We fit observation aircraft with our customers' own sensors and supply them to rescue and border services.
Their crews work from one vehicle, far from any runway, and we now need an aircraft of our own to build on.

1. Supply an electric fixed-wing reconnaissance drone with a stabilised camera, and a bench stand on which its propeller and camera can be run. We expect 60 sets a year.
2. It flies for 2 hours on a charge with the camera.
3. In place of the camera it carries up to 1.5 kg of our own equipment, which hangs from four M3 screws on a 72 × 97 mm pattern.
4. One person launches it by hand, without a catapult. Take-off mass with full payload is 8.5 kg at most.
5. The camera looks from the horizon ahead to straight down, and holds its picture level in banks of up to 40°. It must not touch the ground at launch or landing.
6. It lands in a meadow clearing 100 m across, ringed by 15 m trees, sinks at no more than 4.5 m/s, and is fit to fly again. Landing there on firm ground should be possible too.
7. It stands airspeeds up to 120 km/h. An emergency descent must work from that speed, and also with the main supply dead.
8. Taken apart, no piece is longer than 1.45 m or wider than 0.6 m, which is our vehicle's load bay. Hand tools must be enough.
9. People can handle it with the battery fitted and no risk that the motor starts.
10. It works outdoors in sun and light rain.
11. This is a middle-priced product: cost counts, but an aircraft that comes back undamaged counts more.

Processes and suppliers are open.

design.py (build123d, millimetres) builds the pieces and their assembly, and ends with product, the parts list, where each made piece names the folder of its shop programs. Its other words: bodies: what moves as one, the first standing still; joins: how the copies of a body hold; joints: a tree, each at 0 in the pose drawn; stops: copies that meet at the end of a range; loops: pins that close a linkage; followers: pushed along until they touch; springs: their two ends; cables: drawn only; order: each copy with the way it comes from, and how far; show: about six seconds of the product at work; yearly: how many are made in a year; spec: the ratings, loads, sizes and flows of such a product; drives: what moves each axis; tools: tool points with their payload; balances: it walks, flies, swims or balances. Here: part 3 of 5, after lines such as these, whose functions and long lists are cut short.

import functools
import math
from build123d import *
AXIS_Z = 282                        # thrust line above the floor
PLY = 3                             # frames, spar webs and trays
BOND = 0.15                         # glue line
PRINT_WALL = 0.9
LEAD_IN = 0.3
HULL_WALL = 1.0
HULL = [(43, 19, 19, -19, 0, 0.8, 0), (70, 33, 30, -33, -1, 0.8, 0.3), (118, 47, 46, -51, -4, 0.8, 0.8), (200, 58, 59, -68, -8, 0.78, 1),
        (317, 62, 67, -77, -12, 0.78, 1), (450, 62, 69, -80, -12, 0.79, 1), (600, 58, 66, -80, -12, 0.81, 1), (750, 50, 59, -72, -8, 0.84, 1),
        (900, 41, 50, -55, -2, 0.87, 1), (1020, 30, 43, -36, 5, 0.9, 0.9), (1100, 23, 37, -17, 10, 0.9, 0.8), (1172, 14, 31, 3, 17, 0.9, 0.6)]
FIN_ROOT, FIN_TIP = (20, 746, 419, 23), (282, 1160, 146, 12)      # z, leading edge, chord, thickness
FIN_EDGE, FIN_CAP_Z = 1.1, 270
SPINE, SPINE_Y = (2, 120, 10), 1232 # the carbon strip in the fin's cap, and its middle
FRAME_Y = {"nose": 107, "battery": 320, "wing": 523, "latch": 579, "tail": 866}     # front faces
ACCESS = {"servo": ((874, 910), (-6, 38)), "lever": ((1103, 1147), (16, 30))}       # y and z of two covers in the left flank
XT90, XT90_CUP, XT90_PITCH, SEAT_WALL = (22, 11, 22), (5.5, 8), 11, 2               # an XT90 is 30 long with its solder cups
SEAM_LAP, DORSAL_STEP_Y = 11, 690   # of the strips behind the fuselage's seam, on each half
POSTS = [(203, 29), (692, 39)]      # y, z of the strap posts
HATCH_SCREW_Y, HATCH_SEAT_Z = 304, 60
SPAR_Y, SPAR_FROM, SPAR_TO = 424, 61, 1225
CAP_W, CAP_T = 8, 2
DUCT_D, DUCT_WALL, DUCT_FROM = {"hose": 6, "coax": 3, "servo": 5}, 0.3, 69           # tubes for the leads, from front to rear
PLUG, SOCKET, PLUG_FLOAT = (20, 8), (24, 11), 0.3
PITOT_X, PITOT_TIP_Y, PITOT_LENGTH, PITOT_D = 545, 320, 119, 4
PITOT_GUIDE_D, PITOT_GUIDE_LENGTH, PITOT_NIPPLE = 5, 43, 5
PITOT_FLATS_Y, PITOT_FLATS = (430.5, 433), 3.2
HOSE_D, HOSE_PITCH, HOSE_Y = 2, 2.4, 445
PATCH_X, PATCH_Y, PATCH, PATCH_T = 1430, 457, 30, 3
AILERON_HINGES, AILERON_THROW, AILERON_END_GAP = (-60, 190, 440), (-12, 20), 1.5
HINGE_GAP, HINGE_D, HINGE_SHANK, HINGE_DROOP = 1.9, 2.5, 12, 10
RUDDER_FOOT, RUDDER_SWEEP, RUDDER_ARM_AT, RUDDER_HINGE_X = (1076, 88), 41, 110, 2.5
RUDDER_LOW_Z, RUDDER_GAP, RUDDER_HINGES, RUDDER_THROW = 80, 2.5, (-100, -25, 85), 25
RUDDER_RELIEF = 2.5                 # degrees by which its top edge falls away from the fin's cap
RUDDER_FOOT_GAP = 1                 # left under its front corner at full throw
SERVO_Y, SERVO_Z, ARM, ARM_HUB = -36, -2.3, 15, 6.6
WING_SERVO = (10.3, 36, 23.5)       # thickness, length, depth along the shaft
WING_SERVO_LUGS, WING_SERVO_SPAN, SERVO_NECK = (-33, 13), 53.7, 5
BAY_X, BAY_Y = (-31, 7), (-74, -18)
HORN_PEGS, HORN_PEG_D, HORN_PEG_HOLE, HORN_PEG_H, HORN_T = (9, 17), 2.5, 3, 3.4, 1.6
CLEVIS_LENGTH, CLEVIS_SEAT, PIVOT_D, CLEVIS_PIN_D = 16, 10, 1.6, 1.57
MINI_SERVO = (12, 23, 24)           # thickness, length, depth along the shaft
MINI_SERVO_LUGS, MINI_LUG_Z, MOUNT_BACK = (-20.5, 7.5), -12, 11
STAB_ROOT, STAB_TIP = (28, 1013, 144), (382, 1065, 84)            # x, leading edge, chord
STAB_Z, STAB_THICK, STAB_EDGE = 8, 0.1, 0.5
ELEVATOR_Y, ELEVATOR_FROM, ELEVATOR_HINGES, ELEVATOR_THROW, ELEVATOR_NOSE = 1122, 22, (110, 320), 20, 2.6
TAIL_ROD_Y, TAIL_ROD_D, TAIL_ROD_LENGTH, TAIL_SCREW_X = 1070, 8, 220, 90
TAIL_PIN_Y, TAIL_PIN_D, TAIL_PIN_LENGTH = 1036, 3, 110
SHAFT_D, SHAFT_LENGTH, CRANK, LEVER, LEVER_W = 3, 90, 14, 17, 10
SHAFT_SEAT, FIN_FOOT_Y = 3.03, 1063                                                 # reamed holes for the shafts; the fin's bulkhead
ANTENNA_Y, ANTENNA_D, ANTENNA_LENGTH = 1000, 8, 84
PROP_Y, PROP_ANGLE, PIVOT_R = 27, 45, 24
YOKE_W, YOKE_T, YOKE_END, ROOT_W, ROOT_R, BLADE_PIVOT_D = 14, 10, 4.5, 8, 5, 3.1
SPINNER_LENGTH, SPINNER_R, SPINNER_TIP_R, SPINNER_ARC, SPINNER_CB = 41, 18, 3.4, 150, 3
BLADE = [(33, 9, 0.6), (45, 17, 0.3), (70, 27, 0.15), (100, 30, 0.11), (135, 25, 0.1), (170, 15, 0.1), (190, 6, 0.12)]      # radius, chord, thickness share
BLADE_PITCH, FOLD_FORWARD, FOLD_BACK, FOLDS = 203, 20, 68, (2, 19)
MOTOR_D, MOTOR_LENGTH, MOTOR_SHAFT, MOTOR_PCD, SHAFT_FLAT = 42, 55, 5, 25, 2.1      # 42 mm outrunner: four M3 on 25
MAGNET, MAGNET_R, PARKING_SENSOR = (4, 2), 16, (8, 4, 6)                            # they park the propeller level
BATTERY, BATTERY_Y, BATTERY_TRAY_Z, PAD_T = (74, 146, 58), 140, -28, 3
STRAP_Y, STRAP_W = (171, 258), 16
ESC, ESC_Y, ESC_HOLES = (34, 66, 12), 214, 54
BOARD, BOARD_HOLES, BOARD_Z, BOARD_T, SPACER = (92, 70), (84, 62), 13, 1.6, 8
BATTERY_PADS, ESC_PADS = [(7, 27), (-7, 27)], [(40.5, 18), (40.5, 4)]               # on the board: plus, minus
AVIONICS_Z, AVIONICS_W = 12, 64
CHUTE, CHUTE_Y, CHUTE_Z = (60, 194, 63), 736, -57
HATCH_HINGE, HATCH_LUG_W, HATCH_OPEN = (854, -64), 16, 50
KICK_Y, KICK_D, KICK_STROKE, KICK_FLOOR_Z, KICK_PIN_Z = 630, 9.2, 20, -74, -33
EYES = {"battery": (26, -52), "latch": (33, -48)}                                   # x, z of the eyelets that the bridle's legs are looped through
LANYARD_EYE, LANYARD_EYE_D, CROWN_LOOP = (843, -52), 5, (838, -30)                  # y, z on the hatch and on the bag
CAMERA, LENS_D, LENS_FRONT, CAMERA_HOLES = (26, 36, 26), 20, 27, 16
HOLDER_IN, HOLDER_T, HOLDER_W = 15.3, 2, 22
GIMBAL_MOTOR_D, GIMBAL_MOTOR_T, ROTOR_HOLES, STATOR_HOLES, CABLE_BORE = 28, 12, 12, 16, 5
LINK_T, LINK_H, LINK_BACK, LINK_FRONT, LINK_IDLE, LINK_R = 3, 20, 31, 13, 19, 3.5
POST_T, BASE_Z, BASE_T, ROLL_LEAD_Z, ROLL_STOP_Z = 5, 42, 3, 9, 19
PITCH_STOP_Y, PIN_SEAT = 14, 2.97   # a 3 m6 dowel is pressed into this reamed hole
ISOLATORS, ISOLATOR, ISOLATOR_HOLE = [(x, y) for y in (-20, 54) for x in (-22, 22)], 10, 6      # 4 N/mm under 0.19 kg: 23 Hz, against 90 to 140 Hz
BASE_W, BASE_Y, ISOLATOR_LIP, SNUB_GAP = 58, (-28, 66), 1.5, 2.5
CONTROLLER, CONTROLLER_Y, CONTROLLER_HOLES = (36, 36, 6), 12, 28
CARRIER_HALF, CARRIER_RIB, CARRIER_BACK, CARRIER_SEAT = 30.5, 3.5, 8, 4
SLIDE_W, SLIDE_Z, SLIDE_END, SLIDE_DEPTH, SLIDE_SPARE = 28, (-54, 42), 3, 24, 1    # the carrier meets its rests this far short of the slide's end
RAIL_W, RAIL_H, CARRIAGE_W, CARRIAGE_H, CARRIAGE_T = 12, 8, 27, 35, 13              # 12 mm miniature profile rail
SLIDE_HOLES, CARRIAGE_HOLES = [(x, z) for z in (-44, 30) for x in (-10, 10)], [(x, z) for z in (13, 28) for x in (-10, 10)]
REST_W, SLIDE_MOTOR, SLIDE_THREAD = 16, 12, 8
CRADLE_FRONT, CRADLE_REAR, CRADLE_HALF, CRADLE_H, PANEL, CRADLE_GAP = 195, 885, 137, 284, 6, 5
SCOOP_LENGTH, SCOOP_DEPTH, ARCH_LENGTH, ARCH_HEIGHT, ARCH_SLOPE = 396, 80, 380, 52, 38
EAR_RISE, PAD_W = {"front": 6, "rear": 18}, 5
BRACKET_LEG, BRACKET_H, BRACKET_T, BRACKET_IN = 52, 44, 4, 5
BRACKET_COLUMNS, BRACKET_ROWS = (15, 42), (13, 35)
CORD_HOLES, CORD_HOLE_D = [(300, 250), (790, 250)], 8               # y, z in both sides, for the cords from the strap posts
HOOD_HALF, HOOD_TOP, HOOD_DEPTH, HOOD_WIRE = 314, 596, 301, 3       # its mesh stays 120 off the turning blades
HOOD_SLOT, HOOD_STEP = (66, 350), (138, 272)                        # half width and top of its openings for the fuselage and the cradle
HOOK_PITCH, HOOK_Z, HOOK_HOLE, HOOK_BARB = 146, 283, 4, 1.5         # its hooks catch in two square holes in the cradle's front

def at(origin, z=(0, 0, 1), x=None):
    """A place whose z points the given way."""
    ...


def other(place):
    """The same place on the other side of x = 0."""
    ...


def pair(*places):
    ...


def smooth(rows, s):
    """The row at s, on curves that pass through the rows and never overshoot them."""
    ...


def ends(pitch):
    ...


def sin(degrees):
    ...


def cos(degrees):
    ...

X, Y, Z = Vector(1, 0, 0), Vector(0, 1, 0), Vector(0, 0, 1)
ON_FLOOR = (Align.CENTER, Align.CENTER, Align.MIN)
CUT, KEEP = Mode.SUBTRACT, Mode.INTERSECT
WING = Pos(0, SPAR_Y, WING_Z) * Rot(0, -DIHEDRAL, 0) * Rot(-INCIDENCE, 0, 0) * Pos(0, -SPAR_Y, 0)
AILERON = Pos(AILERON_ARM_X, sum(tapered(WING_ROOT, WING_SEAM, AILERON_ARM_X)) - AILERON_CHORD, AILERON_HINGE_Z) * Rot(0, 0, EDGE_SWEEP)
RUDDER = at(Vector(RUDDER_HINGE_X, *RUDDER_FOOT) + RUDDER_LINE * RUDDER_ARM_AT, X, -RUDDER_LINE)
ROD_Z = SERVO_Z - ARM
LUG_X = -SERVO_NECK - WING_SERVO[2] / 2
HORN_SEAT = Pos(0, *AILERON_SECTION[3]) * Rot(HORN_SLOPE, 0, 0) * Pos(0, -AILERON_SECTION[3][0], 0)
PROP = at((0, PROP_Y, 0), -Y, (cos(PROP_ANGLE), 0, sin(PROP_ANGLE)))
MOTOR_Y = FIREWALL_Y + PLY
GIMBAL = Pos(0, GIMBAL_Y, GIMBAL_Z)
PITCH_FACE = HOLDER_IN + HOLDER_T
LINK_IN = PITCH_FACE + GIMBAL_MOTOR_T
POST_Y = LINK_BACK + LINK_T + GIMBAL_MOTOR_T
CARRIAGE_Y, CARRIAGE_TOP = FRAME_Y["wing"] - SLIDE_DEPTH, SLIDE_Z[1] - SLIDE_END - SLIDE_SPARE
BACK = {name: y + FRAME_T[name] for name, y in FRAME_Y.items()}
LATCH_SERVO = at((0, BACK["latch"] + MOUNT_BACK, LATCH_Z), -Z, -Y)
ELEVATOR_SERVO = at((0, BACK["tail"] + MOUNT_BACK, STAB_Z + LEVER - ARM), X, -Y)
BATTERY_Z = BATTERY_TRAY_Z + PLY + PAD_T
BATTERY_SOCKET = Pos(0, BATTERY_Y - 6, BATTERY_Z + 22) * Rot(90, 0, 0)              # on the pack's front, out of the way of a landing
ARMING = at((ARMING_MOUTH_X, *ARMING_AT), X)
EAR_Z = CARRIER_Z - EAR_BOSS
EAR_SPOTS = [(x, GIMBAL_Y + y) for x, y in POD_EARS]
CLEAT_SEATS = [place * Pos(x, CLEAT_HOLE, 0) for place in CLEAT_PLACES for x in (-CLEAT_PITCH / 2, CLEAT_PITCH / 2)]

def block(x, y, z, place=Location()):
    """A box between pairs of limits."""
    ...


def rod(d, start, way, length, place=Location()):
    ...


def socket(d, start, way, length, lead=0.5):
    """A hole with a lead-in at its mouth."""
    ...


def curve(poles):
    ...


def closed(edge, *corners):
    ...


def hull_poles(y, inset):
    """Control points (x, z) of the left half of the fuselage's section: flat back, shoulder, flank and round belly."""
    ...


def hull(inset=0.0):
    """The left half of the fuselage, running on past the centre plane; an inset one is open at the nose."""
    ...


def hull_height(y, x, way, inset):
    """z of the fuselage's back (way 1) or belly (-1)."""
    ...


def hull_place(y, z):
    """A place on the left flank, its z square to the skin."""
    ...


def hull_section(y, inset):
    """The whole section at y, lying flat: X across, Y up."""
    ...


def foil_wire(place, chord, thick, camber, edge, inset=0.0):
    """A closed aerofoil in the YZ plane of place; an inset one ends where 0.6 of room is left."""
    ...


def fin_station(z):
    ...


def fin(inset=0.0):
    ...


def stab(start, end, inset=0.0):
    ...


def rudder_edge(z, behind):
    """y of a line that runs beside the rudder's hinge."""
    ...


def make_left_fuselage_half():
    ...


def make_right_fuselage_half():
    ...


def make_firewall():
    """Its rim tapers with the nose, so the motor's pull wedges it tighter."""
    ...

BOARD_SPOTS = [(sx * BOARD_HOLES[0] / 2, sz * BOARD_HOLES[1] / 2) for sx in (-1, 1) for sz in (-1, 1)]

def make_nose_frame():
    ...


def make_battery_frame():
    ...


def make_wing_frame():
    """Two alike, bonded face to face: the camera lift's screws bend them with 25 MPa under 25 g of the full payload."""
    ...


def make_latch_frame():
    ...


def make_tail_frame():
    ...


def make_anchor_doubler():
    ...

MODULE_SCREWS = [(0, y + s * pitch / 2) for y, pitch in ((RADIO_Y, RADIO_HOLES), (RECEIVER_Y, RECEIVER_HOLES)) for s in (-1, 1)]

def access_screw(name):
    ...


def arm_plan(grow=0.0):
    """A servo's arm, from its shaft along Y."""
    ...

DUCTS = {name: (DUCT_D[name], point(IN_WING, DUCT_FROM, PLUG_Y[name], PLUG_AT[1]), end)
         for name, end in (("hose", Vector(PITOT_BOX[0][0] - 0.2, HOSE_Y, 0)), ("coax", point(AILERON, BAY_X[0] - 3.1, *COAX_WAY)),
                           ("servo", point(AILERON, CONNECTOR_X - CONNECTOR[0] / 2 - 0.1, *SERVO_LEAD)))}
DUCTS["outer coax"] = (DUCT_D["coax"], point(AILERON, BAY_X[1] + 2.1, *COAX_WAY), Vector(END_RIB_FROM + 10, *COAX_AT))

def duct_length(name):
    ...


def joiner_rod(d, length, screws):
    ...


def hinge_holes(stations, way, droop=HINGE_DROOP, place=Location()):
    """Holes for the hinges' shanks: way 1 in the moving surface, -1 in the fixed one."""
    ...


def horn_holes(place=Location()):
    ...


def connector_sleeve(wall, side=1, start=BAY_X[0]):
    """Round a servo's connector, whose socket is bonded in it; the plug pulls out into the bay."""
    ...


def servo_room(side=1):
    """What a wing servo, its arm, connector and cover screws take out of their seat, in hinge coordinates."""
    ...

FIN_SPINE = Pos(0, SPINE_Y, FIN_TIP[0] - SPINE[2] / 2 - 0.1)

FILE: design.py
def make_fin_frame():
    """Closes the fin: post, foot rib, servo seat and tip cap. A carbon strip on edge in the cap's groove carries its overhang above the rudder,
    and a bulkhead under the post leads a landing on the fin into the tail block."""
    with BuildPart() as members:
        add(block((-200, 200), (-HINGE_GAP - 3, -HINGE_GAP), (-20, 20), RUDDER))
        add([block((x - 4, x + 4), (-HINGE_SHANK - 2, -HINGE_GAP), (-20, 20), RUDDER) for x in RUDDER_HINGES])
        add(block((-BAY_X[1] - 3, -BAY_X[0] + 3), (BAY_Y[0] - 2, -HINGE_GAP), (-20, 20), RUDDER))
        add(block((-20, 20), (ANTENNA_Y - 14, 1300), (RUDDER_LOW_Z - 3, RUDDER_LOW_Z)))
        add(rod(ANTENNA_D + 4, (0, ANTENNA_Y, RUDDER_LOW_Z - 1), Z, 9))
        add(block((-20, 20), (1100, rudder_edge(FIN_CAP_Z - 4, -HINGE_GAP)), (FIN_CAP_Z - 4, FIN_CAP_Z + 1)))
        add(block((-20, 20), (900, 1400), (RUDDER_LOW_Z - 3, FIN_CAP_Z + 1)), mode=KEEP)
        add(block((-20, 20), (FIN_FOOT_Y, FIN_FOOT_Y + PLY), (STAB_Z + LEVER + 8, RUDDER_LOW_Z - 1)))
    with BuildPart() as bulkhead:
        with BuildSketch(Plane.XZ.offset(-FIN_FOOT_Y - PLY)):
            add(hull_section(FIN_FOOT_Y + PLY, HULL_WALL + BOND))
            with Locations((0, STAB_Z + 7 + BOND)):
                Rectangle(100, 100, align=(Align.CENTER, Align.MAX), mode=CUT)
            with Locations((20, STAB_Z + LEVER)):                   # slides over the pushrod
                SlotOverall(49, 9, mode=CUT)
        extrude(amount=PLY)
    cap = [foil_wire(*fin_station(z)[:2], fin_station(z)[2] * share, 0, FIN_EDGE * share)
           for z, share in ((FIN_CAP_Z + 0.2, 1), (FIN_TIP[0] - 2, 0.9), (FIN_TIP[0], 0.7))]
    with BuildPart() as closure:
        add(fin(HULL_WALL + 0.3))
        add(members.part, mode=KEEP)
        add([Solid.make_loft(cap, True), bulkhead.part, RUDDER * connector_sleeve(1.3, -1)])
        add([RUDDER * room for room in servo_room(-1)] + hinge_holes(RUDDER_HINGES, -1, 0, RUDDER), mode=CUT)
        add([block((x - 1.3, x + 1.3), (-HINGE_SHANK - 0.5, 0), (0, 9), RUDDER) for x in RUDDER_HINGES], mode=CUT)     # the hinges are laid in from the left
        add([rod(d, (0, y, RUDDER_LOW_Z - 5), Z, 14) for y, d in ((ANTENNA_Y, ANTENNA_D + 0.2), (ANTENNA_Y + 28, 9))], mode=CUT)
        add(block(*(ends(size + 0.2) for size in SPINE[:2]), (-SPINE[2] / 2 - 0.1, SPINE[2]), FIN_SPINE), mode=CUT)
    return closure.part


# Hollow, bevelled on the right for its throw. Its top clears the fin's cap, whose end gives 4.5 under 250 N.
# The swept hinge lowers the foot's right front corner in a left turn, so that corner is chamfered
def make_rudder():
    slope = sin(RUDDER_THROW) / cos(RUDDER_THROW)

    def extent(inset):
        with BuildPart() as room:
            with BuildSketch(Plane(RUDDER * Location(Plane.YZ))):
                nose, flat = HINGE_GAP + 2 * inset, HINGE_GAP + 0.8
                Polygon((nose, flat), (nose, -flat), (nose + 20 * slope, -flat - 20), (150, -flat - 20), (150, flat + 20),
                        (nose + 20 * slope, flat + 20), align=None)
            extrude(amount=250, both=True)
            add(block((-30, 30), (1000, 1400), (RUDDER_LOW_Z + RUDDER_GAP + inset, FIN_CAP_Z - RUDDER_GAP - inset)), mode=KEEP)
            add(block((-30, 30), (-20, 100), (-RUDDER_GAP - inset, 20), Pos(0, rudder_edge(FIN_CAP_Z, 0), FIN_CAP_Z) * Rot(-RUDDER_RELIEF, 0, 0)), mode=CUT)
            add(block((-30, 30), (1000, 1100), (60, RUDDER_LOW_Z + RUDDER_FOOT_GAP + inset), RUDDER * Rot(-RUDDER_THROW, 0, 0) * RUDDER.inverse()), mode=CUT)
        return room.part
    with BuildPart() as hollow:
        add(fin(PRINT_WALL))
        add(extent(PRINT_WALL), mode=KEEP)
        add([block((x - 3.5, x + 3.5), (0, HINGE_SHANK + 2), (-20, 20), RUDDER) for x in RUDDER_HINGES], mode=CUT)
        add(block((-6, 6), (0, 23), (-20, 20), RUDDER), mode=CUT)
    with BuildPart() as rudder:
        add(fin())
        add(extent(0), mode=KEEP)
        add(hollow.part, mode=CUT)
        add([*hinge_holes(RUDDER_HINGES, 1, 0, RUDDER), *horn_holes(RUDDER), block((-4.2, 4.2), (0, 21.2), (-10, 0), RUDDER * HORN_SEAT)], mode=CUT)
        add([rod(5, (x, 0, -RUDDER_HINGE_X), Y, 8, RUDDER) for x in (-65, 45)], mode=CUT)             # powder leaves here
    return rudder.part


TAIL_SCREW = at((TAIL_SCREW_X, TAIL_ROD_Y, STAB_Z - TAIL_ROD_D / 2 - 1.5), -Z)
ELEVATOR = Pos(0, ELEVATOR_Y, STAB_Z)
SOCKET_DEPTH = SHAFT_LENGTH / 2 + 1 - ELEVATOR_FROM


# Hollow; slides onto the joiner and pin, and one screw holds it
@functools.cache
def make_left_tailplane():
    rear, root, tip, sheath = ELEVATOR_Y - ELEVATOR_NOSE - 0.6, 12, STAB_TIP[0], TAIL_ROD_D / 2 + 1.4
    with BuildPart() as room:
        add(stab(root + 2, tip - 2, PRINT_WALL))
        add(hull(-2.3), mode=CUT)
        add([block((0, 400), (rear - 1.2, 1200), (-20, 30)), block((0, 300), (TAIL_ROD_Y - 0.5, TAIL_ROD_Y + 0.5), (-20, 30)),
             block((0, TAIL_ROD_LENGTH / 2 + 2), (TAIL_ROD_Y - sheath, TAIL_ROD_Y + sheath), (-20, 30)),
             block((0, TAIL_PIN_LENGTH / 2 + 2), (TAIL_PIN_Y - 3, TAIL_PIN_Y + 3), (-20, 30)),
             *(block((x - 3.5, x + 3.5), (ELEVATOR_Y - HINGE_SHANK - 2, 1200), (-20, 30)) for x in ELEVATOR_HINGES)], mode=CUT)
    with BuildPart() as half:
        add(stab(root, tip))
        add([block((0, 400), (rear, 1200), (-20, 30)), hull(-0.3), room.part], mode=CUT)
        add([rod(TAIL_ROD_D + 0.2, (0, TAIL_ROD_Y, STAB_Z), X, TAIL_ROD_LENGTH / 2 + 0.5),
             rod(TAIL_PIN_D + 0.2, (0, TAIL_PIN_Y, STAB_Z), X, TAIL_PIN_LENGTH / 2 + 0.5)], mode=CUT)
        add([rod(7, (0, y, STAB_Z), X, STAB_ROOT[0] + 8) for y in (TAIL_ROD_Y - 16, TAIL_ROD_Y + 20)], mode=CUT)      # powder leaves here
        add([*hinge_holes(ELEVATOR_HINGES, -1, 0, ELEVATOR), rod(2.8, (0, 0, 0), -Z, 3, TAIL_SCREW), rod(5.4, (0, 0, 0), Z, 5, TAIL_SCREW)], mode=CUT)
    return half.part


def make_right_tailplane():
    return mirror(make_left_tailplane(), Plane.YZ)


# Hollow; slides onto the lever's two shafts with its tailplane. Both halves are reamed in one jig, and the shafts cure in the lever with them on
@functools.cache
def make_left_elevator():
    tip = STAB_TIP[0]
    with BuildPart() as extent:
        with BuildSketch(Plane(ELEVATOR * Location(Plane.YZ))):
            Polygon((-ELEVATOR_NOSE, 0.6), (-ELEVATOR_NOSE, -0.6), (0, -6.6), (50, -6.6), (50, 6.6), (0, 6.6), align=None)
        extrude(amount=400)
    with BuildPart() as room:
        add(stab(ELEVATOR_FROM + SOCKET_DEPTH + 4, tip - 2, PRINT_WALL))
        add([block((0, 400), (1000, ELEVATOR_Y + 0.5), (-20, 30)),
             *(block((x - 4, x + 4), (1000, ELEVATOR_Y + HINGE_SHANK + 2), (-20, 30)) for x in ELEVATOR_HINGES)], mode=CUT)
    with BuildPart() as half:
        add(stab(ELEVATOR_FROM, tip))
        add(extent.part, mode=KEEP)
        add(room.part, mode=CUT)
        add([socket(SHAFT_SEAT, (ELEVATOR_FROM, ELEVATOR_Y + y, STAB_Z), X, SOCKET_DEPTH, LEAD_IN) for y in (0, CRANK)], mode=CUT)
        add([*hinge_holes(ELEVATOR_HINGES, 1, 0, ELEVATOR),
             *(block((x - 2.5, x + 2.5), (-5, HINGE_GAP), (-9, 9), ELEVATOR) for x in ELEVATOR_HINGES)], mode=CUT)
        add([block((x - 5, x + 5), (-5, 2), (-1.6, 1.6), ELEVATOR) for x in (80, 215, 350)], mode=CUT)                # powder leaves here
    return half.part


def make_right_elevator():
    return mirror(make_left_elevator(), Plane.YZ)


# Passes through the tail block
def make_tail_joiner():
    return joiner_rod(TAIL_ROD_D, TAIL_ROD_LENGTH, [-TAIL_SCREW_X, TAIL_SCREW_X])


# Two turn both halves of the elevator: one on the hinge line, one behind it
def make_elevator_shaft():
    with BuildPart() as shaft:
        Cylinder(SHAFT_D / 2, SHAFT_LENGTH, rotation=(0, 90, 0))
    return shaft.part


# Bonded on both shafts inside the fuselage
def make_elevator_lever():
    with BuildPart() as lever:
        with BuildSketch(Plane.YZ):
            Polygon((-3.5, 0), (CRANK, 0), (2.4, LEVER), (-2.4, LEVER), align=None)
            with Locations((0, LEVER)):
                Circle(2.5)
                Circle(PIVOT_D / 2, mode=CUT)
        extrude(amount=HORN_T / 2, both=True)
        with BuildSketch(Plane.YZ):
            SlotCenterPoint((CRANK / 2, 0), (0, 0), 8)
        extrude(amount=LEVER_W / 2, both=True)
        add([rod(SHAFT_D + 0.2, (-LEVER_W, y, 0), X, 2 * LEVER_W) for y in (0, CRANK)], mode=CUT)
    return lever.part


# Bonded into the tail; carries joiner, pin and elevator shaft, and its foot stands over the tail skid
def make_tail_block():
    with BuildPart() as seat:
        add(hull(HULL_WALL + BOND))
        add(block((0, 50), (TAIL_PIN_Y - 6, ELEVATOR_Y + 8), (STAB_Z - 7, STAB_Z + 7)), mode=KEEP)
        with BuildSketch():
            for front, rear in ((TAIL_PIN_Y + 4, TAIL_ROD_Y - 7), (TAIL_ROD_Y + 7, ELEVATOR_Y - 11)):
                Polygon((-1, front), (smooth(HULL, front)[1] - 4.5, front), (smooth(HULL, rear)[1] - 4.5, rear), (-1, rear), align=None)
            with Locations((0, ELEVATOR_Y + 2)):
                Rectangle(LEVER_W + 0.6, 20)
        extrude(amount=30, mode=CUT)
        sole = hull_height(FIN_FOOT_Y + PLY, SEAM_LAP, -1, HULL_WALL + 2 * BOND + PRINT_WALL)
        add(hull(HULL_WALL + BOND) & block((0, 50), (FIN_FOOT_Y + 0.5, FIN_FOOT_Y + PLY), (sole, STAB_Z - 6)))
        mirror(about=Plane.YZ)
        add([rod(d, (-50, y, STAB_Z), X, 100) for y, d in ((TAIL_ROD_Y, TAIL_ROD_D + 0.2), (TAIL_PIN_Y, TAIL_PIN_D + 0.2),
                                                             (ELEVATOR_Y, SHAFT_SEAT))], mode=CUT)
    return seat.part


# ================================================================ propeller
def yoke_plan():
    with BuildSketch() as plan:
        RectangleRounded(2 * (PIVOT_R + YOKE_END), YOKE_W, 1)
        with GridLocations(2 * (PIVOT_R - ROOT_R + 10), 0, 2, 1):
            RectangleRounded(20, ROOT_W + 0.1, 1.6, mode=CUT)       # standard 8 mm blade root
    return plan.sketch

# Two forks for the folding blades; set screws bear on the motor's shaft, one on its flat
def make_yoke():
    with BuildPart() as yoke:
        extrude(yoke_plan(), amount=YOKE_T / 2, both=True)
        Hole(MOTOR_SHAFT / 2)
        chamfer(yoke.edges().filter_by(Plane.XY), LEAD_IN)
        with Locations(Plane.XZ):
            Hole(1.5)                                               # M3 for the set screws
            with GridLocations(2 * PIVOT_R, 0, 2, 1):
                Hole(BLADE_PIVOT_D / 2)
    return yoke.part


SPINNER_TIP, SPINNER_BASE = PROP_Y, PROP_Y - SPINNER_LENGTH


# Straddles the yoke; a screw draws it onto the motor's shaft
def make_spinner():
    with BuildPart() as spinner:
        with BuildSketch(Plane.XZ):
            with BuildLine():
                RadiusArc((SPINNER_TIP_R, SPINNER_TIP), (SPINNER_R, SPINNER_BASE + 2), SPINNER_ARC)
                Polyline((SPINNER_R, SPINNER_BASE + 2), (SPINNER_R, SPINNER_BASE), (0, SPINNER_BASE), (0, SPINNER_TIP), (SPINNER_TIP_R, SPINNER_TIP))
            make_face()
        revolve()
        with Locations((0, 0, SPINNER_TIP)):
            CounterBoreHole(1.35, 2.4, SPINNER_CB)
        add(block((-30, 30), (-YOKE_W / 2 - 0.05, YOKE_W / 2 + 0.05), (SPINNER_BASE, YOKE_T / 2)), mode=CUT)
    return spinner.part


# ================================================================ gimbal
def motor_holes(pitch, place, d=2.7):
    return [rod(d, (s * pitch / 2, 0, -5), Z, 10, place) for s in (-1, 1)]


# Hangs on four isolators and carries the roll motor
def make_gimbal_base():
    r, (front, rear) = GIMBAL_MOTOR_D / 2, BASE_Y
    with BuildPart() as base:
        with BuildSketch(Plane.XY.offset(BASE_Z)):
            with Locations((0, (front + rear) / 2)):
                RectangleRounded(BASE_W, rear - front, 9)
            with Locations(*ISOLATORS):
                Circle(ISOLATOR_HOLE / 2, mode=CUT)
            with Locations((0, CONTROLLER_Y)), GridLocations(0, CONTROLLER_HOLES, 1, 2):
                Circle(1.35, mode=CUT)
            with Locations((0, -17), (0, 58)):
                RectangleRounded(16, 9, 3, mode=CUT)
        extrude(amount=BASE_T)
        with BuildSketch(Plane.XZ.offset(-POST_Y)):
            Polygon((-r, 0), (r, 0), (r + 2, BASE_Z), (-r - 2, BASE_Z), align=None)
            Circle(r)
        extrude(amount=-POST_T)
        with BuildSketch(Plane.YZ.offset(r - 3), Plane.YZ.offset(1 - r)):
            Polygon((POST_Y + POST_T, 12), (rear - 2, BASE_Z), (POST_Y + POST_T, BASE_Z), align=None)
        extrude(amount=2)
        add(rod(4, (0, POST_Y, ROLL_STOP_Z), -Y, POST_Y - LINK_BACK))          # the link meets this peg a little past its range
        face = at((0, POST_Y + POST_T / 2, 0), Y)
        add([*motor_holes(STATOR_HOLES, face), *(rod(CABLE_BORE, (0, POST_Y, z), Y, POST_T) for z in (0, ROLL_LEAD_Z))], mode=CUT)
        add([rod(5.4, (x, POST_Y + LINK_T, 0), Y, POST_T) for x in (-STATOR_HOLES / 2, STATOR_HOLES / 2)], mode=CUT)
    return base.part


def link_plan():
    with BuildSketch() as plan:
        with Locations(((LINK_IN - LINK_IDLE) / 2, -LINK_FRONT)):
            Rectangle(LINK_IN + LINK_IDLE + 2 * LINK_T, LINK_FRONT + LINK_BACK + LINK_T, align=(Align.CENTER, Align.MIN))
            fillet(plan.vertices().group_by(Axis.Y)[-1], LINK_R + LINK_T)
        with Locations(((LINK_IN - LINK_IDLE) / 2, LINK_BACK)):
            RectangleRounded(LINK_IN + LINK_IDLE, 80, LINK_R, align=(Align.CENTER, Align.MAX), mode=CUT)
    return plan.sketch


LINK_CABLE_Y = 21


# Carries the pitch motor on one arm and a bearing on the other
def make_gimbal_link():
    with BuildPart() as link:
        extrude(link_plan(), amount=LINK_H / 2, both=True)
        for face, pitch in ((at((0, LINK_BACK, 0), Y), ROTOR_HOLES), (at((LINK_IN, 0, 0), X), STATOR_HOLES)):
            add([*motor_holes(pitch, face), rod(CABLE_BORE, (0, 0, -5), Z, 10, face)], mode=CUT)
        add(rod(CABLE_BORE, (LINK_IN, LINK_CABLE_Y, 0), X, LINK_T), mode=CUT)
        add(rod(PIN_SEAT, (-LINK_IDLE, PITCH_STOP_Y, 0), -X, LINK_T), mode=CUT)           # the holder meets this pin 27 degrees above level
        add(socket(7.02, (-LINK_IDLE - LINK_T, 0, 0), X, LINK_T, LEAD_IN), mode=CUT)      # seat of a 683 ball bearing
    return link.part


# Between pitch motor and axle
def make_camera_holder():
    top = CAMERA[2] / 2
    with BuildPart() as holder:
        with BuildSketch(Plane.XZ):
            for half, high, radius, mode in ((PITCH_FACE, top + HOLDER_T, 2 * HOLDER_T, Mode.ADD), (HOLDER_IN, top, HOLDER_T, CUT)):
                with Locations((0, high)):
                    RectangleRounded(2 * half, 50, radius, align=(Align.CENTER, Align.MAX), mode=mode)
        extrude(amount=HOLDER_W / 2, both=True)
        with BuildSketch(Plane.YZ):
            Circle(HOLDER_W / 2)
            Rectangle(HOLDER_W, 20, align=(Align.CENTER, Align.MIN))
        extrude(amount=20, both=True, mode=KEEP)
        driven, idle = at((HOLDER_IN, 0, 0), X), at((-HOLDER_IN, 0, 0), -X)
        add([*motor_holes(ROTOR_HOLES, driven), rod(CABLE_BORE, (0, 0, -1), Z, 5, driven), *motor_holes(ROTOR_HOLES, idle, 4),
             rod(PIN_SEAT, (0, 0, -1), Z, 5, idle)], mode=CUT)
        add(motor_holes(CAMERA_HOLES, Pos(0, 0, top)), mode=CUT)
    return holder.part


# ================================================================ cradle
BRACKET_Z = (CRADLE_H - BRACKET_IN, BRACKET_IN)                     # the outer edges of the upper and lower brackets
SCREW_ROWS = [BRACKET_Z[0] - r for r in BRACKET_ROWS] + [BRACKET_Z[1] + r for r in BRACKET_ROWS]
CRADLE_LENGTH, CRADLE_INSIDE = CRADLE_REAR - CRADLE_FRONT, CRADLE_HALF - PANEL
CRADLE_ENDS = {"front": CRADLE_FRONT, "rear": CRADLE_REAR - PANEL}


# Scooped above and arched below
def make_cradle_side():
    with BuildPart() as panel:
        with BuildSketch() as face:
            Rectangle(CRADLE_LENGTH, CRADLE_H, align=(Align.CENTER, Align.MIN))
            with Locations((0, CRADLE_H)):
                SlotOverall(SCOOP_LENGTH, 2 * SCOOP_DEPTH, mode=CUT)
            half = ARCH_LENGTH / 2
            Polygon((-half - ARCH_SLOPE, 0), (half + ARCH_SLOPE, 0), (half, ARCH_HEIGHT), (-half, ARCH_HEIGHT), align=None, mode=CUT)
            fillet(face.vertices().filter_by_position(Axis.Y, -1, ARCH_HEIGHT + 1).filter_by_position(Axis.X, -300, 300), 20)
            with Locations(*((y - (CRADLE_FRONT + CRADLE_REAR) / 2, z) for y, z in CORD_HOLES)):
                Circle(CORD_HOLE_D / 2, mode=CUT)
            with Locations(*((s * (CRADLE_LENGTH / 2 - PANEL - c), z) for s in (-1, 1) for c in BRACKET_COLUMNS for z in SCREW_ROWS)):
                Circle(2.25, mode=CUT)
        extrude(amount=PANEL)
    return panel.part


def saddle(end, grow):
    """The fuselage's belly at an end of the cradle, with upright sides above its widest line; Y from the floor."""
    y = max(CRADLE_ENDS[end], CRADLE_ENDS[end] + PANEL, key=lambda s: smooth(HULL, s)[1])
    belly = hull_poles(y, -grow)[-6:-1]
    side = [(belly[1][0], 60), (belly[1][0], belly[0][1]), *belly[1:]]
    return Face(closed(curve([(x, z + AXIS_Z) for x, z in [(-x, z) for x, z in side] + side[::-1]])))


def cradle_end(end):
    half, ear = CRADLE_INSIDE - CRADLE_GAP, smooth(HULL, CRADLE_ENDS[end])[1] + 14
    with BuildPart() as panel:
        with BuildSketch():
            top, foot = CRADLE_H + EAR_RISE[end], half - 62
            right = [(foot - 12, 14), (foot, 0), (CRADLE_INSIDE, 0), (CRADLE_INSIDE, 52), (half, 52), (half, CRADLE_H - 52),
                     (CRADLE_INSIDE, CRADLE_H - 52), (CRADLE_INSIDE, CRADLE_H), (ear, top)]
            Polygon(*right, *((-x, z) for x, z in right[::-1]), align=None)
            add(saddle(end, PAD_W), mode=CUT)
            if end == "front":
                with Locations(*((x, HOOK_Z) for x in ends(HOOK_PITCH))):
                    Rectangle(HOOK_HOLE, HOOK_HOLE, mode=CUT)
            with Locations(*((s * (CRADLE_INSIDE - c), z) for s in (-1, 1) for c in BRACKET_COLUMNS for z in SCREW_ROWS[::2])):
                Circle(2.25, mode=CUT)
        extrude(amount=PANEL)
    return panel.part


def make_cradle_front():
    return cradle_end("front")


def make_cradle_rear():
    return cradle_end("rear")


def saddle_pad(end):
    with BuildPart() as pad:
        with BuildSketch():
            add(saddle(end, PAD_W - 0.05))
            add(saddle(end, 0.05), mode=CUT)
            Rectangle(200, CRADLE_H + EAR_RISE[end], align=(Align.CENTER, Align.MIN), mode=KEEP)
        extrude(amount=PANEL)
    return pad.part


# Line the saddles
def make_front_saddle_pad():
    return saddle_pad("front")


def make_rear_saddle_pad():
    return saddle_pad("rear")


def bracket_gusset():
    """The stay across a corner bracket, seen from above."""
    with BuildSketch() as stay:
        edge = 2 * BRACKET_T
        Polygon((edge + 1, edge), (BRACKET_LEG, edge), (BRACKET_LEG, edge + 4), (edge + 5, BRACKET_LEG), (edge + 1, BRACKET_LEG), align=None)
        Polygon((edge + 1, edge + 12), (BRACKET_LEG - 16, edge + 12), (edge + 1, BRACKET_LEG - 5), align=None, mode=CUT)
    return stay.sketch


def make_corner_bracket():
    """Its legs lie along x and y; the stay is folded from the first leg's top edge, at z = 0."""
    t, r = BRACKET_T, 2 * BRACKET_T
    with BuildPart() as bracket:
        with BuildSketch(Plane.XY.offset(-r)):
            RectangleRounded(200, 200, r, align=(Align.MIN, Align.MIN))
            with Locations((t, t)):
                RectangleRounded(200, 200, t, align=(Align.MIN, Align.MIN), mode=CUT)
            Rectangle(BRACKET_LEG, BRACKET_LEG, align=(Align.MIN, Align.MIN), mode=KEEP)
        extrude(amount=r - BRACKET_H)
        with BuildSketch(Plane.YZ.offset(r + 1)):
            with Locations((r, -r)):
                Circle(r)
                Circle(t, mode=CUT)
                Rectangle(r, r, align=(Align.MAX, Align.MIN), mode=KEEP)
        extrude(amount=BRACKET_LEG - r - 1)
        extrude(bracket_gusset(), amount=-t)
        for c in BRACKET_COLUMNS:
            for z in BRACKET_ROWS:
                add([rod(4, (c, 0, -z), Y, t), rod(4, (0, c, -z), X, t)], mode=CUT)                   # M4
    return bracket.part


# On the battery frame
def make_power_board():
    with BuildPart() as board:
        with BuildSketch():
            RectangleRounded(*BOARD, 3)
            with Locations(*BOARD_SPOTS):
                Circle(1.6, mode=CUT)
            with Locations(*BATTERY_PADS, *ESC_PADS):
                Circle(2.2, mode=CUT)
        extrude(amount=BOARD_T)
    return board.part


# ================================================================ bought parts
def turned(*profile):
    """A round part from (radius, z) corners."""
    with BuildPart() as part:
        with BuildSketch(Plane.XZ):
            Polygon(*profile, align=None)
        revolve()
    return part.part


def tube(outside, inside, length):
    return turned((inside / 2, 0), (outside / 2, 0), (outside / 2, length), (inside / 2, length))


def keyed(head, top, across_flats):
    with BuildPart() as screw:
        add(head)
        with BuildSketch(Plane.XY.offset(top)):
            RegularPolygon(across_flats / 2, 6, major_radius=False)
        extrude(amount=-0.55 * across_flats, mode=CUT)
    return screw.part


def shank(d, length):
    return [(0, -length), (0.38 * d, -length), (d / 2, 0.12 * d - length), (d / 2, 0)]


def button_screw(d, length):
    head, high, key = {2.5: (4.7, 1.4, 1.5), 3: (5.7, 1.65, 2), 4: (7.6, 2.2, 2.5), 5: (9.5, 2.75, 3)}[d]
    with BuildPart() as screw:
        with BuildSketch(Plane.XZ):
            with BuildLine():
                Polyline((0.3 * head, high), (0, high), *shank(d, length), (head / 2, 0), (head / 2, 0.15 * high))
                RadiusArc((head / 2, 0.15 * high), (0.3 * head, high), -0.5 * head)
            make_face()
        revolve()
    return keyed(screw.part, high, key)


def cap_screw(d, length):
    head, key = {2.5: (4.5, 2), 3: (5.5, 2.5)}[d]
    return keyed(turned(*shank(d, length), (head / 2, 0), (head / 2, d), (0, d)), d, key)


def set_screw():
    return keyed(turned(*shank(3, 4), (0, 0)), 0, 1.5)


def tapping_screw():
    return turned((0, -9.5), (0.2, -9.5), (1.1, -7.7), (1.1, 0), (2.1, 0), (2.1, 1), (1.4, 1.8), (0, 1.8))


def lock_nut(d):
    across_flats = {3: 5.5, 4: 7}[d]
    with BuildPart() as nut:
        with BuildSketch():
            RegularPolygon(across_flats / 2, 6, major_radius=False)
        extrude(amount=0.8 * d)
        Cylinder(0.47 * across_flats, d + 1, align=ON_FLOOR)
        Hole(d / 2)
    return nut.part


def jam_nut():
    with BuildPart() as nut:
        with BuildSketch():
            RegularPolygon(2.5, 6, major_radius=False)
        extrude(amount=2)
        Hole(1.25)
    return nut.part


def dowel(d, length):
    return turned((0, 0), (0.4 * d, 0), (d / 2, 0.1 * d), (d / 2, length - 0.1 * d), (0.4 * d, length), (0, length))


def insert(d, length):
    return turned((d / 2, 0), (d / 2, -length), (d / 2 + 0.5, -length), (d / 2 + 0.5, 0))


def bearing_outer_ring():
    return turned((2.85, 0), (3.5, 0), (3.5, 3), (2.85, 3), (2.85, 2.7), (2.2, 2.7), (2.2, 0.3), (2.85, 0.3))


def threaded_rod(length):
    return turned(*shank(2.5, length), (0, 0))


def motor_spots():
    return [(MOTOR_PCD / 2 * cos(a), MOTOR_PCD / 2 * sin(a)) for a in range(45, 360, 90)]


def motor_stator():
    r = MOTOR_D / 2
    with BuildPart() as stator:
        add(turned((2.55, 0), (r - 3.5, 0), (r, -8), (r, -10), (r - 3.5, -10), (r - 3.5, 7 - MOTOR_LENGTH), (2.55, 7 - MOTOR_LENGTH)))
        with Locations(*motor_spots()):
            Hole(1.5, 6)
    return stator.part


SHAFT_END = MOTOR_Y - PROP_Y + YOKE_T / 2                           # flush with the yoke, so that the spinner is clamped on the shaft


def motor_rotor():
    r, shaft = MOTOR_D / 2, MOTOR_SHAFT / 2
    with BuildPart() as rotor:
        add(turned((0, SHAFT_END), (shaft - 0.3, SHAFT_END), (shaft, SHAFT_END - 0.3), (shaft, 5 - MOTOR_LENGTH), (r - 3.1, 5 - MOTOR_LENGTH),
                   (r - 3.1, -10.5),
                   (r, -10.5), (r, 3 - MOTOR_LENGTH), (r - 3, -MOTOR_LENGTH), (0, -MOTOR_LENGTH)))
        add([block((-5, 5), (SHAFT_FLAT, 5), (SHAFT_END - 11, SHAFT_END), Rot(0, 0, PROP_ANGLE)), rod(2.5, (0, 0, SHAFT_END), -Z, 7)], mode=CUT)
        with Locations((0, 0, -MOTOR_LENGTH)), PolarLocations(11, 5, PROP_ANGLE):
            Cylinder(4, 10, mode=CUT)
    return rotor.part


def blade():
    """X along the blade from its pivot, Z forward. Two flats on the root stop it on the yoke."""
    sections = []
    for radius, chord, thick in BLADE:
        twist = min(math.degrees(math.atan(BLADE_PITCH / (2 * math.pi * radius))), radius - 10)
        sections.append(foil_wire(Pos(radius - PIVOT_R, 0, 0) * Rot(twist, 0, 180) * Pos(0, -0.42 * chord, 0), chord, thick, 0.03, 0.2))
    r = ROOT_R - 0.03
    ahead, behind = Vector(-cos(FOLD_FORWARD), sin(FOLD_FORWARD)), Vector(-cos(FOLD_BACK), -sin(FOLD_BACK))
    with BuildPart() as part:
        with BuildSketch(Plane.XZ):
            with BuildLine():
                RadiusArc(ahead * r, behind * r, -r)
                Polyline(behind * r, behind * r + Vector(-behind.Y, behind.X) * 3, (11, -3.4), (11, 3.4), ahead * r + Vector(ahead.Y, -ahead.X) * 3,
                         ahead * r)
            make_face()
        extrude(amount=ROOT_W / 2, both=True)
        chamfer(part.edges().filter_by(Plane.XZ), 1.2)
        add(Solid.make_loft(sections))
        add(rod(3.1, (0, -5, 0), Y, 10), mode=CUT)
    return part.part


def module(size, holes=(), d=3, ports=()):
    """An electronic unit in its case: tapped holes below, raised sockets (x, y, width, length) on top."""
    with BuildPart() as case:
        Box(*size, align=ON_FLOOR)
        fillet(case.edges().filter_by(Axis.Z), 2.5)
        for x, y, w, length in ports:
            with Locations((x, y, size[2])):
                Box(w + 1.6, length + 1.6, 1.5, align=ON_FLOOR)
                Box(w, length, 1.5, align=ON_FLOOR, mode=CUT)
        if holes:
            add([rod(d, (0, y, 0), Z, min(6, size[2] - 1)) for y in holes], mode=CUT)
    return case.part


def battery():
    with BuildPart() as pack:
        Box(*BATTERY, align=(Align.CENTER, Align.MIN, Align.MIN))
        fillet(pack.edges().filter_by(Axis.Y), 8)
        mouth = Pos(0, -BATTERY_Y, -BATTERY_Z) * BATTERY_SOCKET
        add(block((-12, 12), (-16, 0), (-6, 6), mouth))
        add(block((-9, 9), (-9, 0), (-4, 4), mouth), mode=CUT)
    return pack.part


def battery_plug():
    with BuildPart() as plug:
        add([block((-9.02, 9.02), (-9, 0), (-4.02, 4.02)), block((-11.5, 11.5), (0, 22), (-5.5, 5.5))])
    return plug.part


def battery_strap():
    with BuildPart() as strap:
        with BuildSketch(Plane.XZ):
            for grow, mode in ((1, Mode.ADD), (0, CUT)):
                with BuildSketch(mode=mode) as loop:
                    with Locations((0, -grow)):
                        Rectangle(BATTERY[0] + 2 * grow, PLY + PAD_T + BATTERY[2] + 2 * grow, align=(Align.CENTER, Align.MIN))
                    fillet(loop.vertices().group_by(Axis.Y)[-1], 8 + grow)
        extrude(amount=STRAP_W / 2, both=True)
    return strap.part


def parachute():
    with BuildPart() as bag:
        Box(*CHUTE, align=ON_FLOOR)
        fillet(bag.edges().filter_by(Axis.Y).group_by(Axis.Z)[0], 20)
        fillet(bag.edges().filter_by(Axis.Y).group_by(Axis.Z)[-1], 10)
        with BuildSketch(Plane.YZ):                                 # the loop of the canopy's crown line, on which the bag is threaded
            with Locations((CROWN_LOOP[0] - CHUTE_Y, CROWN_LOOP[1] - CHUTE_Z)):
                RectangleRounded(16, 8, 3)
                Circle(2, mode=CUT)
        extrude(amount=1.5, both=True)
    return bag.part


def servo_case(size, behind, lugs, holes):
    """Its output at the origin, the shaft along Z."""
    thick, length, depth = size
    with BuildPart() as case:
        add(block((-thick / 2, thick / 2), (behind - length, behind), (-SERVO_NECK - depth, -SERVO_NECK)))
        add([rod(9, (0, 0, -SERVO_NECK), Z, 2), lugs])
        add([rod(5.1, (0, 0, -8), Z, 5), *holes], mode=CUT)
    return case.part


def wing_servo():
    middle = sum(WING_SERVO_LUGS) / 2
    lugs = block((-1, 1), (middle - WING_SERVO_SPAN / 2, middle + WING_SERVO_SPAN / 2), (LUG_X - 5, LUG_X + 5))
    return servo_case(WING_SERVO, middle + WING_SERVO[1] / 2, lugs, [rod(2.4, (-2, y, LUG_X), X, 4) for y in WING_SERVO_LUGS])


def mini_servo():
    low, high = MINI_SERVO_LUGS
    lugs = block((-MINI_SERVO[0] / 2, MINI_SERVO[0] / 2), (low - 2.5, high + 2.5), (MINI_LUG_Z, MINI_LUG_Z + 2))
    return servo_case(MINI_SERVO, (low + high + MINI_SERVO[1]) / 2, lugs, [rod(2.4, (0, y, MINI_LUG_Z), Z, 2) for y in MINI_SERVO_LUGS])


def servo_arm():
    with BuildPart() as arm:
        with BuildSketch():
            add(arm_plan())
            with Locations((0, ARM)):
                Circle(PIVOT_D / 2, mode=CUT)
        extrude(amount=HORN_T / 2, both=True)
        add([rod(ARM_HUB, (0, 0, -2.9), Z, 4.2), rod(5, (0, 0, -7.9), Z, 5)])
    return arm.part


def clevis():
    """Two spring leaves on a tapped barrel; the pin is riveted in one, and the other snaps over its end."""
    with BuildPart() as fork:
        with BuildSketch():
            Circle(2.2)
            Rectangle(4.4, 9, align=(Align.CENTER, Align.MIN))
        extrude(amount=1.5, both=True)
        add(rod(4.2, (0, CLEVIS_LENGTH, 0), -Y, 7))
        add([block((-3, 3), (-3, 7.5), (-0.9, 0.9)), rod(2.5, (0, CLEVIS_LENGTH, 0), -Y, 7)], mode=CUT)
        add(rod(CLEVIS_PIN_D, (0, 0, -1.9), Z, 3.8))
    return fork.part


def plain_box(size):
    with BuildPart() as box:
        Box(*size)
    return box.part


def pitot_tube():
    """Total pressure at the nose and static pressure at four side holes; two flats and two nipples at its rear end."""
    r, end = PITOT_D / 2, PITOT_LENGTH - PITOT_NIPPLE
    with BuildPart() as probe:
        add(turned((0, 10), (0.8, 10), (0.8, 0), (1.2, 0), (r, 2), (r, end), (0, end)))
        add([rod(1.4, (0, y, end), Z, PITOT_NIPPLE) for y in ends(HOSE_PITCH)])
        add([rod(0.8, (0, 0, 6 * PITOT_D) + way * (r - 0.8), way, 1) for way in (X, Y, -X, -Y)], mode=CUT)
        add([block((s * PITOT_FLATS / 2, s * PITOT_D), ends(PITOT_D), [y - PITOT_TIP_Y for y in PITOT_FLATS_Y]) for s in (-1, 1)], mode=CUT)
    return probe.part


def duct(name):
    d = DUCTS[name][0]
    return tube(d, d - 2 * DUCT_WALL, duct_length(name))


def standoff():
    with BuildPart() as spacer:
        with BuildSketch():
            RegularPolygon(2.75, 6, major_radius=False)
        extrude(amount=SPACER)
        add(turned(*shank(3, 8), (0, 0)))
        add(rod(3, (0, 0, SPACER), -Z, 6), mode=CUT)
    return spacer.part


def arming_socket():
    """Its mouth at z = 0, two solder cups behind."""
    (width, height, depth), (cup_d, cup_length) = XT90, XT90_CUP
    with BuildPart() as shell:
        with BuildSketch():
            RectangleRounded(width, height, 2)
        extrude(amount=-depth)
        add([rod(cup_d, (x, 0, -depth), -Z, cup_length) for x in ends(XT90_PITCH)])
        add(block((-9, 9), (-4, 4), (-9, 0)), mode=CUT)
    return shell.part


def arming_key():
    with BuildPart() as key:
        add([block((-9.02, 9.02), (-4.02, 4.02), (-9, 0)), block((-10.5, 10.5), (-5, 5), (0, 14))])
        fillet(key.edges().group_by(Axis.Z)[-1].filter_by(Axis.Y), 5)
    return key.part


RAIL_FOOT = CARRIAGE_Y + CARRIAGE_T


def lift_rail():
    """Base, rail, end blocks and gear motor of the camera lift."""
    back = FRAME_Y["wing"]
    with BuildPart() as rail:
        add([block(ends(SLIDE_W), (RAIL_FOOT, back), SLIDE_Z), block(ends(RAIL_W), (RAIL_FOOT - RAIL_H, back), SLIDE_Z),
             block((SLIDE_W / 2, SLIDE_W / 2 + SLIDE_MOTOR), (back - SLIDE_MOTOR, back), (SLIDE_Z[1] - 36, SLIDE_Z[1]))])
        add([block(ends(SLIDE_W), (CARRIAGE_Y + 2, back), (z, z + way * SLIDE_END)) for z, way in zip(SLIDE_Z, (1, -1))])
        add([rod(3, (x, back, z), -Y, SLIDE_THREAD) for x, z in SLIDE_HOLES], mode=CUT)
    return rail.part


def lift_carriage():
    with BuildPart() as carriage:
        add(block(ends(CARRIAGE_W), (CARRIAGE_Y, RAIL_FOOT - 3), (CARRIAGE_TOP - CARRIAGE_H, CARRIAGE_TOP)))
        add([block(ends(RAIL_W + 0.06), (RAIL_FOOT - RAIL_H - 0.03, 600), SLIDE_Z), *(rod(3, (x, CARRIAGE_Y, z), Y, 5) for x, z in CARRIAGE_HOLES)],
            mode=CUT)
    return carriage.part


def hinge_fixed():
    with BuildPart() as leaf:
        add([rod(HINGE_D, (0, 0, 0), Y, HINGE_SHANK), rod(3.2, (-1.1, 0, 0), X, 2.2)])
        add(block((-0.5, 0.5), (-2, 1.75), (-2, 2)), mode=CUT)
        add(rod(1.2, (-1, 0, 0), X, 2))
    return leaf.part


def hinge_moving():
    with BuildPart() as leaf:
        add([rod(HINGE_D, (0, 1.8, 0), Y, HINGE_SHANK - 1.8), rod(3.2, (-0.45, 0, 0), X, 0.9), block((-0.45, 0.45), (0, 2), (-0.9, 0.9))])
        add(rod(1.26, (-1, 0, 0), X, 2), mode=CUT)
    return leaf.part


def gimbal_stator():
    r = GIMBAL_MOTOR_D / 2
    with BuildPart() as stator:
        add(turned((3.03, 0), (r, 0), (r, 3), (11, 3), (11, 10), (8.8, 10), (8.8, 5.7), (3.03, 5.7)))
        add([rod(2.5, (x, 0, 0), Z, 4.6) for x in ends(STATOR_HOLES)], mode=CUT)
    return stator.part


def gimbal_rotor():
    r, top = GIMBAL_MOTOR_D / 2, GIMBAL_MOTOR_T
    with BuildPart() as rotor:
        add(turned((2, 0.3), (3, 0.3), (3, 5.8), (8.5, 5.8), (8.5, 10.3), (11.3, 10.3), (11.3, 3.3), (r, 3.3), (r, top - 1), (r - 1, top), (2, top)))
        add([rod(2.5, (x, 0, top), -Z, 4.6) for x in ends(ROTOR_HOLES)], mode=CUT)
    return rotor.part


def camera():
    with BuildPart() as block_camera:
        Box(*CAMERA)
        fillet(block_camera.edges().filter_by(Axis.Y), 3)
        add(rod(LENS_D, (0, 0, 0), -Y, LENS_FRONT))
        add([rod(LENS_D - 4, (0, -LENS_FRONT, 0), Y, 1.5), *(rod(2.5, (x, 0, CAMERA[2] / 2), -Z, 5) for x in ends(CAMERA_HOLES))], mode=CUT)
    return block_camera.part


def isolator():
    """A hollow ball with a neck and a lip at each end."""
    r, neck = ISOLATOR / 2, ISOLATOR_HOLE / 2
    half = [(r + 1, r), (r - 0.5, 1.2), (r - 0.5, 0), (neck, 0), (neck, -PLY), (r - 0.5, -PLY),
            (neck, -PLY - ISOLATOR_LIP), (2, -PLY - ISOLATOR_LIP), (2, 1), (r, r)]
    return turned(*half, *((a, ISOLATOR - z) for a, z in half[-2:0:-1]))


def cable_bush(length):
    r = CABLE_BORE / 2 + 0.15
    return turned((1.9, -length), (r, -length), (r, 0), (3.2, 0), (3.2, 0.5), (2.3, 0.5), (1.9, 0))


def wing_plug():
    with BuildPart() as plug:
        add([block((0, 18), ends(PLUG[0]), ends(PLUG[1])), block((-9, 0), ends(PLUG[0] - 4), ends(PLUG[1] - 3))])
        chamfer(plug.edges().group_by(Axis.X)[0], 1)
    return plug.part


def wing_socket():
    with BuildPart() as shell:
        add(block((-15, 0), ends(SOCKET[0]), ends(SOCKET[1])))
        add(block((-9.5, 0), ends(PLUG[0] - 4 + 2 * PLUG_FLOAT), ends(PLUG[1] - 3 + 2 * PLUG_FLOAT)), mode=CUT)
    return shell.part


def antenna_socket():
    return turned((0, -10), (2.4, -10), (2.4, 0), (1.5, 0), (1.5, -6), (0, -6))


def antenna_plug():
    return turned((0, -5.5), (1.2, -5.5), (1.45, -5), (1.45, 0), (3.4, 0), (3.4, 8), (0, 8))


def spar_cap():
    with BuildPart() as strip:
        Box(SPAR_TO - SPAR_FROM, CAP_W, CAP_T)
    return strip.part


def patch_antenna():
    with BuildPart() as patch:
        Box(PATCH, PATCH, PATCH_T, align=ON_FLOOR)
    return patch.part


def propeller_guard():
    """A hood of welded mesh, open below; its rear face at y = 0. Every third wire is drawn, thicker, to stand for all.
    Two spring hooks clip over the top edge of the cradle's front, and their barbs catch in its holes until they are pulled back."""
    half, top, wire, depth = HOOD_HALF, HOOD_TOP, HOOD_WIRE, (-HOOD_DEPTH, 0)
    (slot, roof), (step, seat) = HOOD_SLOT, HOOD_STEP
    panels = [(Plane.XZ.offset(HOOD_DEPTH - wire), (-half, half), (0, top)), (Plane.XY.offset(top - wire), (-half, half), depth),
              (Plane.YZ.offset(-half), depth, (0, top)), (Plane.YZ.offset(half - wire), depth, (0, top)),
              (Plane.XZ, (-half, -step), (0, top)), (Plane.XZ, (step, half), (0, top)),
              (Plane.XZ, (-step - wire, -slot), (seat, top)), (Plane.XZ, (slot, step + wire), (seat, top)),
              (Plane.XZ, (-slot - wire, slot + wire), (roof, top))]
    with BuildPart() as hood:
        for plane, wide, high in panels:
            w, h = wide[1] - wide[0], high[1] - high[0]
            columns, rows = math.ceil(w / 75), math.ceil(h / 75)
            across_pitch, up_pitch = (w - wire) / columns, (h - wire) / rows
            with BuildSketch(plane):
                with Locations((sum(wide) / 2, sum(high) / 2)):
                    Rectangle(w, h)
                with Locations((sum(wide) / 2, sum(high) / 2)), GridLocations(across_pitch, up_pitch, columns, rows):
                    Rectangle(across_pitch - wire, up_pitch - wire, mode=CUT)
            extrude(amount=wire)
        ridge, grip = CRADLE_H + EAR_RISE["front"] + 0.1 + wire, PANEL + 0.1
        catch = HOOK_HOLE / 2 - 0.1
        for x in ends(HOOK_PITCH):
            add([block(ends(wire), (-wire, 0), (seat, ridge), Pos(x, 0, 0)),
                 block(ends(wire), (-wire, grip + wire), (ridge - wire, ridge), Pos(x, 0, 0)),
                 block(ends(wire), (grip, grip + wire), (HOOK_Z - 5, ridge), Pos(x, 0, 0))])
            with BuildSketch(Plane.YZ.offset(x - wire / 2)):        # ramped below, flat above
                Polygon((grip, HOOK_Z - catch), (grip, HOOK_Z + catch), (grip - HOOK_BARB, HOOK_Z + catch), align=None)
            extrude(amount=wire)
    return hood.part


# ================================================================ assembly
AIR = Pos(0, 0, AXIS_Z)
WINGS = pair(AIR * WING)
BAYS = [*pair(AIR * WING * AILERON), AIR * RUDDER]
FOLD_PLACES = [AIR * PROP * Rot(0, 0, 180 * k) * Pos(PIVOT_R, 0, 0) for k in range(2)]
PLUG_X = 46
MOTOR = AIR * at((0, MOTOR_Y, 0), -Y)
ROLL_MOTOR, PITCH_MOTOR = AIR * GIMBAL * at((0, POST_Y, 0), -Y), AIR * GIMBAL * at((LINK_IN, 0, 0), -X)
CORNERS = [Pos(x, y, 0) * Rot(0, 0, 90 * k) for k, (x, y) in enumerate([(-CRADLE_INSIDE, CRADLE_FRONT + PANEL), (CRADLE_INSIDE, CRADLE_FRONT + PANEL),
                                                                       (CRADLE_INSIDE, CRADLE_REAR - PANEL), (-CRADLE_INSIDE, CRADLE_REAR - PANEL)])]
POST_PLACES = pair(*(AIR * hull_place(*spot) for spot in POSTS))


def in_wings(*places):
    return pair(*(WINGS[0] * place for place in places))


def flat_in_wings(place):
    return [WINGS[0] * place, other(WINGS[0] * place) * Rot(0, 180, 0)]


def in_bays(*places):
    """Left aileron, right aileron and rudder share one linkage."""
    return [p for place in places for p in (BAYS[0] * place, BAYS[1] * other(place), BAYS[2] * other(place))]


def upright(back):
    return AIR * Location(Plane.XZ.offset(-back))


def hinge_places(turn):
    """turn 1: the moving leaves, -1: the fixed ones. Ailerons, elevators, rudder."""
    def leaf(x, droop):
        return Pos(x, 0, 0) * Rot(90 - turn * (90 + droop), 0, 0)
    return [*pair(*(BAYS[0] * leaf(x, HINGE_DROOP) for x in AILERON_HINGES)), *pair(*(AIR * ELEVATOR * leaf(x, 0) for x in ELEVATOR_HINGES)),
            *(BAYS[2] * leaf(x, 0) for x in RUDDER_HINGES)]


ELEVATOR_PINS = [(0, y, STAB_Z + LEVER) for y in (BACK["tail"] + MOUNT_BACK, ELEVATOR_Y)]
CLEVISES = [*in_bays(at((0, SERVO_Y, ROD_Z), X, -Z), at((0, 0, ROD_Z), X, Z)), AIR * at(ELEVATOR_PINS[0], X, -Z), AIR * at(ELEVATOR_PINS[1], X, Z)]
MINI_SERVOS = [AIR * ELEVATOR_SERVO, AIR * LATCH_SERVO]
CRADLE_SCREWS = [*pair(*(at((CRADLE_HALF, y, z), X) for c in BRACKET_COLUMNS for y in (CRADLE_FRONT + PANEL + c, CRADLE_REAR - PANEL - c)
                         for z in SCREW_ROWS)),
                 *(p for y, way in ((CRADLE_FRONT, -Y), (CRADLE_REAR, Y))
                   for p in pair(*(at((CRADLE_INSIDE - c, y, z), way) for c in BRACKET_COLUMNS for z in SCREW_ROWS[::2])))]
GIMBAL_SCREWS = [*(ROLL_MOTOR * at((x, 0, -LINK_T), -Z) for x in ends(STATOR_HOLES)),
                 *(ROLL_MOTOR * Pos(x, 0, GIMBAL_MOTOR_T + LINK_T) for x in ends(ROTOR_HOLES)),
                 *(PITCH_MOTOR * at((x, 0, -LINK_T), -Z) for x in ends(STATOR_HOLES)),
                 *(PITCH_MOTOR * Pos(x, 0, GIMBAL_MOTOR_T + HOLDER_T) for x in ends(ROTOR_HOLES)),
                 *(AIR * GIMBAL * Pos(x, 0, CAMERA[2] / 2 + HOLDER_T) for x in ends(CAMERA_HOLES)),
                 *(AIR * GIMBAL * at((0, CONTROLLER_Y + y, BASE_Z), -Z) for y in ends(CONTROLLER_HOLES))]
HATCH_SCREW = Pos(0, HATCH_SCREW_Y, smooth(HULL, HATCH_SCREW_Y)[2] - 2.2)
M3_SCREWS = [*(AIR * seat * Pos(0, 0, PLY) for seat in CLEAT_SEATS), AIR * HATCH_SCREW, *(MOTOR * Pos(*spot, PLY) for spot in motor_spots()),
             *(AIR * Pos(0, ESC_Y + y, BATTERY_TRAY_Z + PLY) for y in ends(ESC_HOLES)),
             *(AIR * at((*spot, AVIONICS_Z), -Z) for spot in MODULE_SCREWS),
             *(AIR * at((*spot, EAR_Z - PLY), -Z) for spot in EAR_SPOTS),
             *(AIR * at((x, CARRIAGE_Y - CARRIER_SEAT, z), -Y) for x, z in CARRIAGE_HOLES)]
ACCESS_SCREWS = [AIR * access_screw(name) for name in ACCESS]
ARMING_PLACE = AIR * ARMING
EYELETS = pair(*(AIR * at((EYES[name][0], y, EYES[name][1]), way) for name, y, way in (("battery", BACK["battery"], Y), ("latch", FRAME_Y["latch"], -Y))))
PARKING_AT = Vector(0, FRAME_Y["nose"] - 0.1 - PARKING_SENSOR[1] / 2, -MOTOR_D / 2 - 0.5 - PARKING_SENSOR[2] / 2)
KICK = AIR * Pos(0, KICK_Y, 0)
POST_PADS = [place * at((0, 0, -HULL_WALL - BOND), -Z) for place in POST_PLACES]
LATCH = MINI_SERVOS[1] * Rot(0, 0, 90)
HINGE_CHEEKS = pair(AIR * at((HATCH_LUG_W / 2 + 6.3, *HATCH_HINGE), X))
CABLE_BUSHES = [AIR * GIMBAL * place for place in (at((0, LINK_BACK, 0), -Y), at((LINK_IN + LINK_T, 0, 0), X),
                                                   at((LINK_IN + LINK_T, LINK_CABLE_Y, 0), X), at((HOLDER_IN, 0, 0), -X))]

if __name__ == "__main__":
    def copies(piece, places):
        return [place * piece for place in places]

    assembly = Compound(children=[
        AIR * make_left_fuselage_half(),  # Left fuselage half-1

        AIR * make_right_fuselage_half(),  # Right fuselage half-1
        upright(MOTOR_Y) * make_firewall(),  # Firewall-1
        upright(BACK["nose"]) * make_nose_frame(),  # Nose frame-1
        upright(BACK["battery"]) * make_battery_frame(),  # Battery frame-1
        *copies(make_wing_frame(), [upright(BACK["wing"] - PLY), upright(BACK["wing"])]),  # Wing frame
        upright(BACK["latch"]) * make_latch_frame(),  # Latch frame-1
        upright(BACK["tail"]) * make_tail_frame(),  # Tail frame-1
        upright(FRAME_Y["battery"]) * make_anchor_doubler(),  # Anchor doubler-1
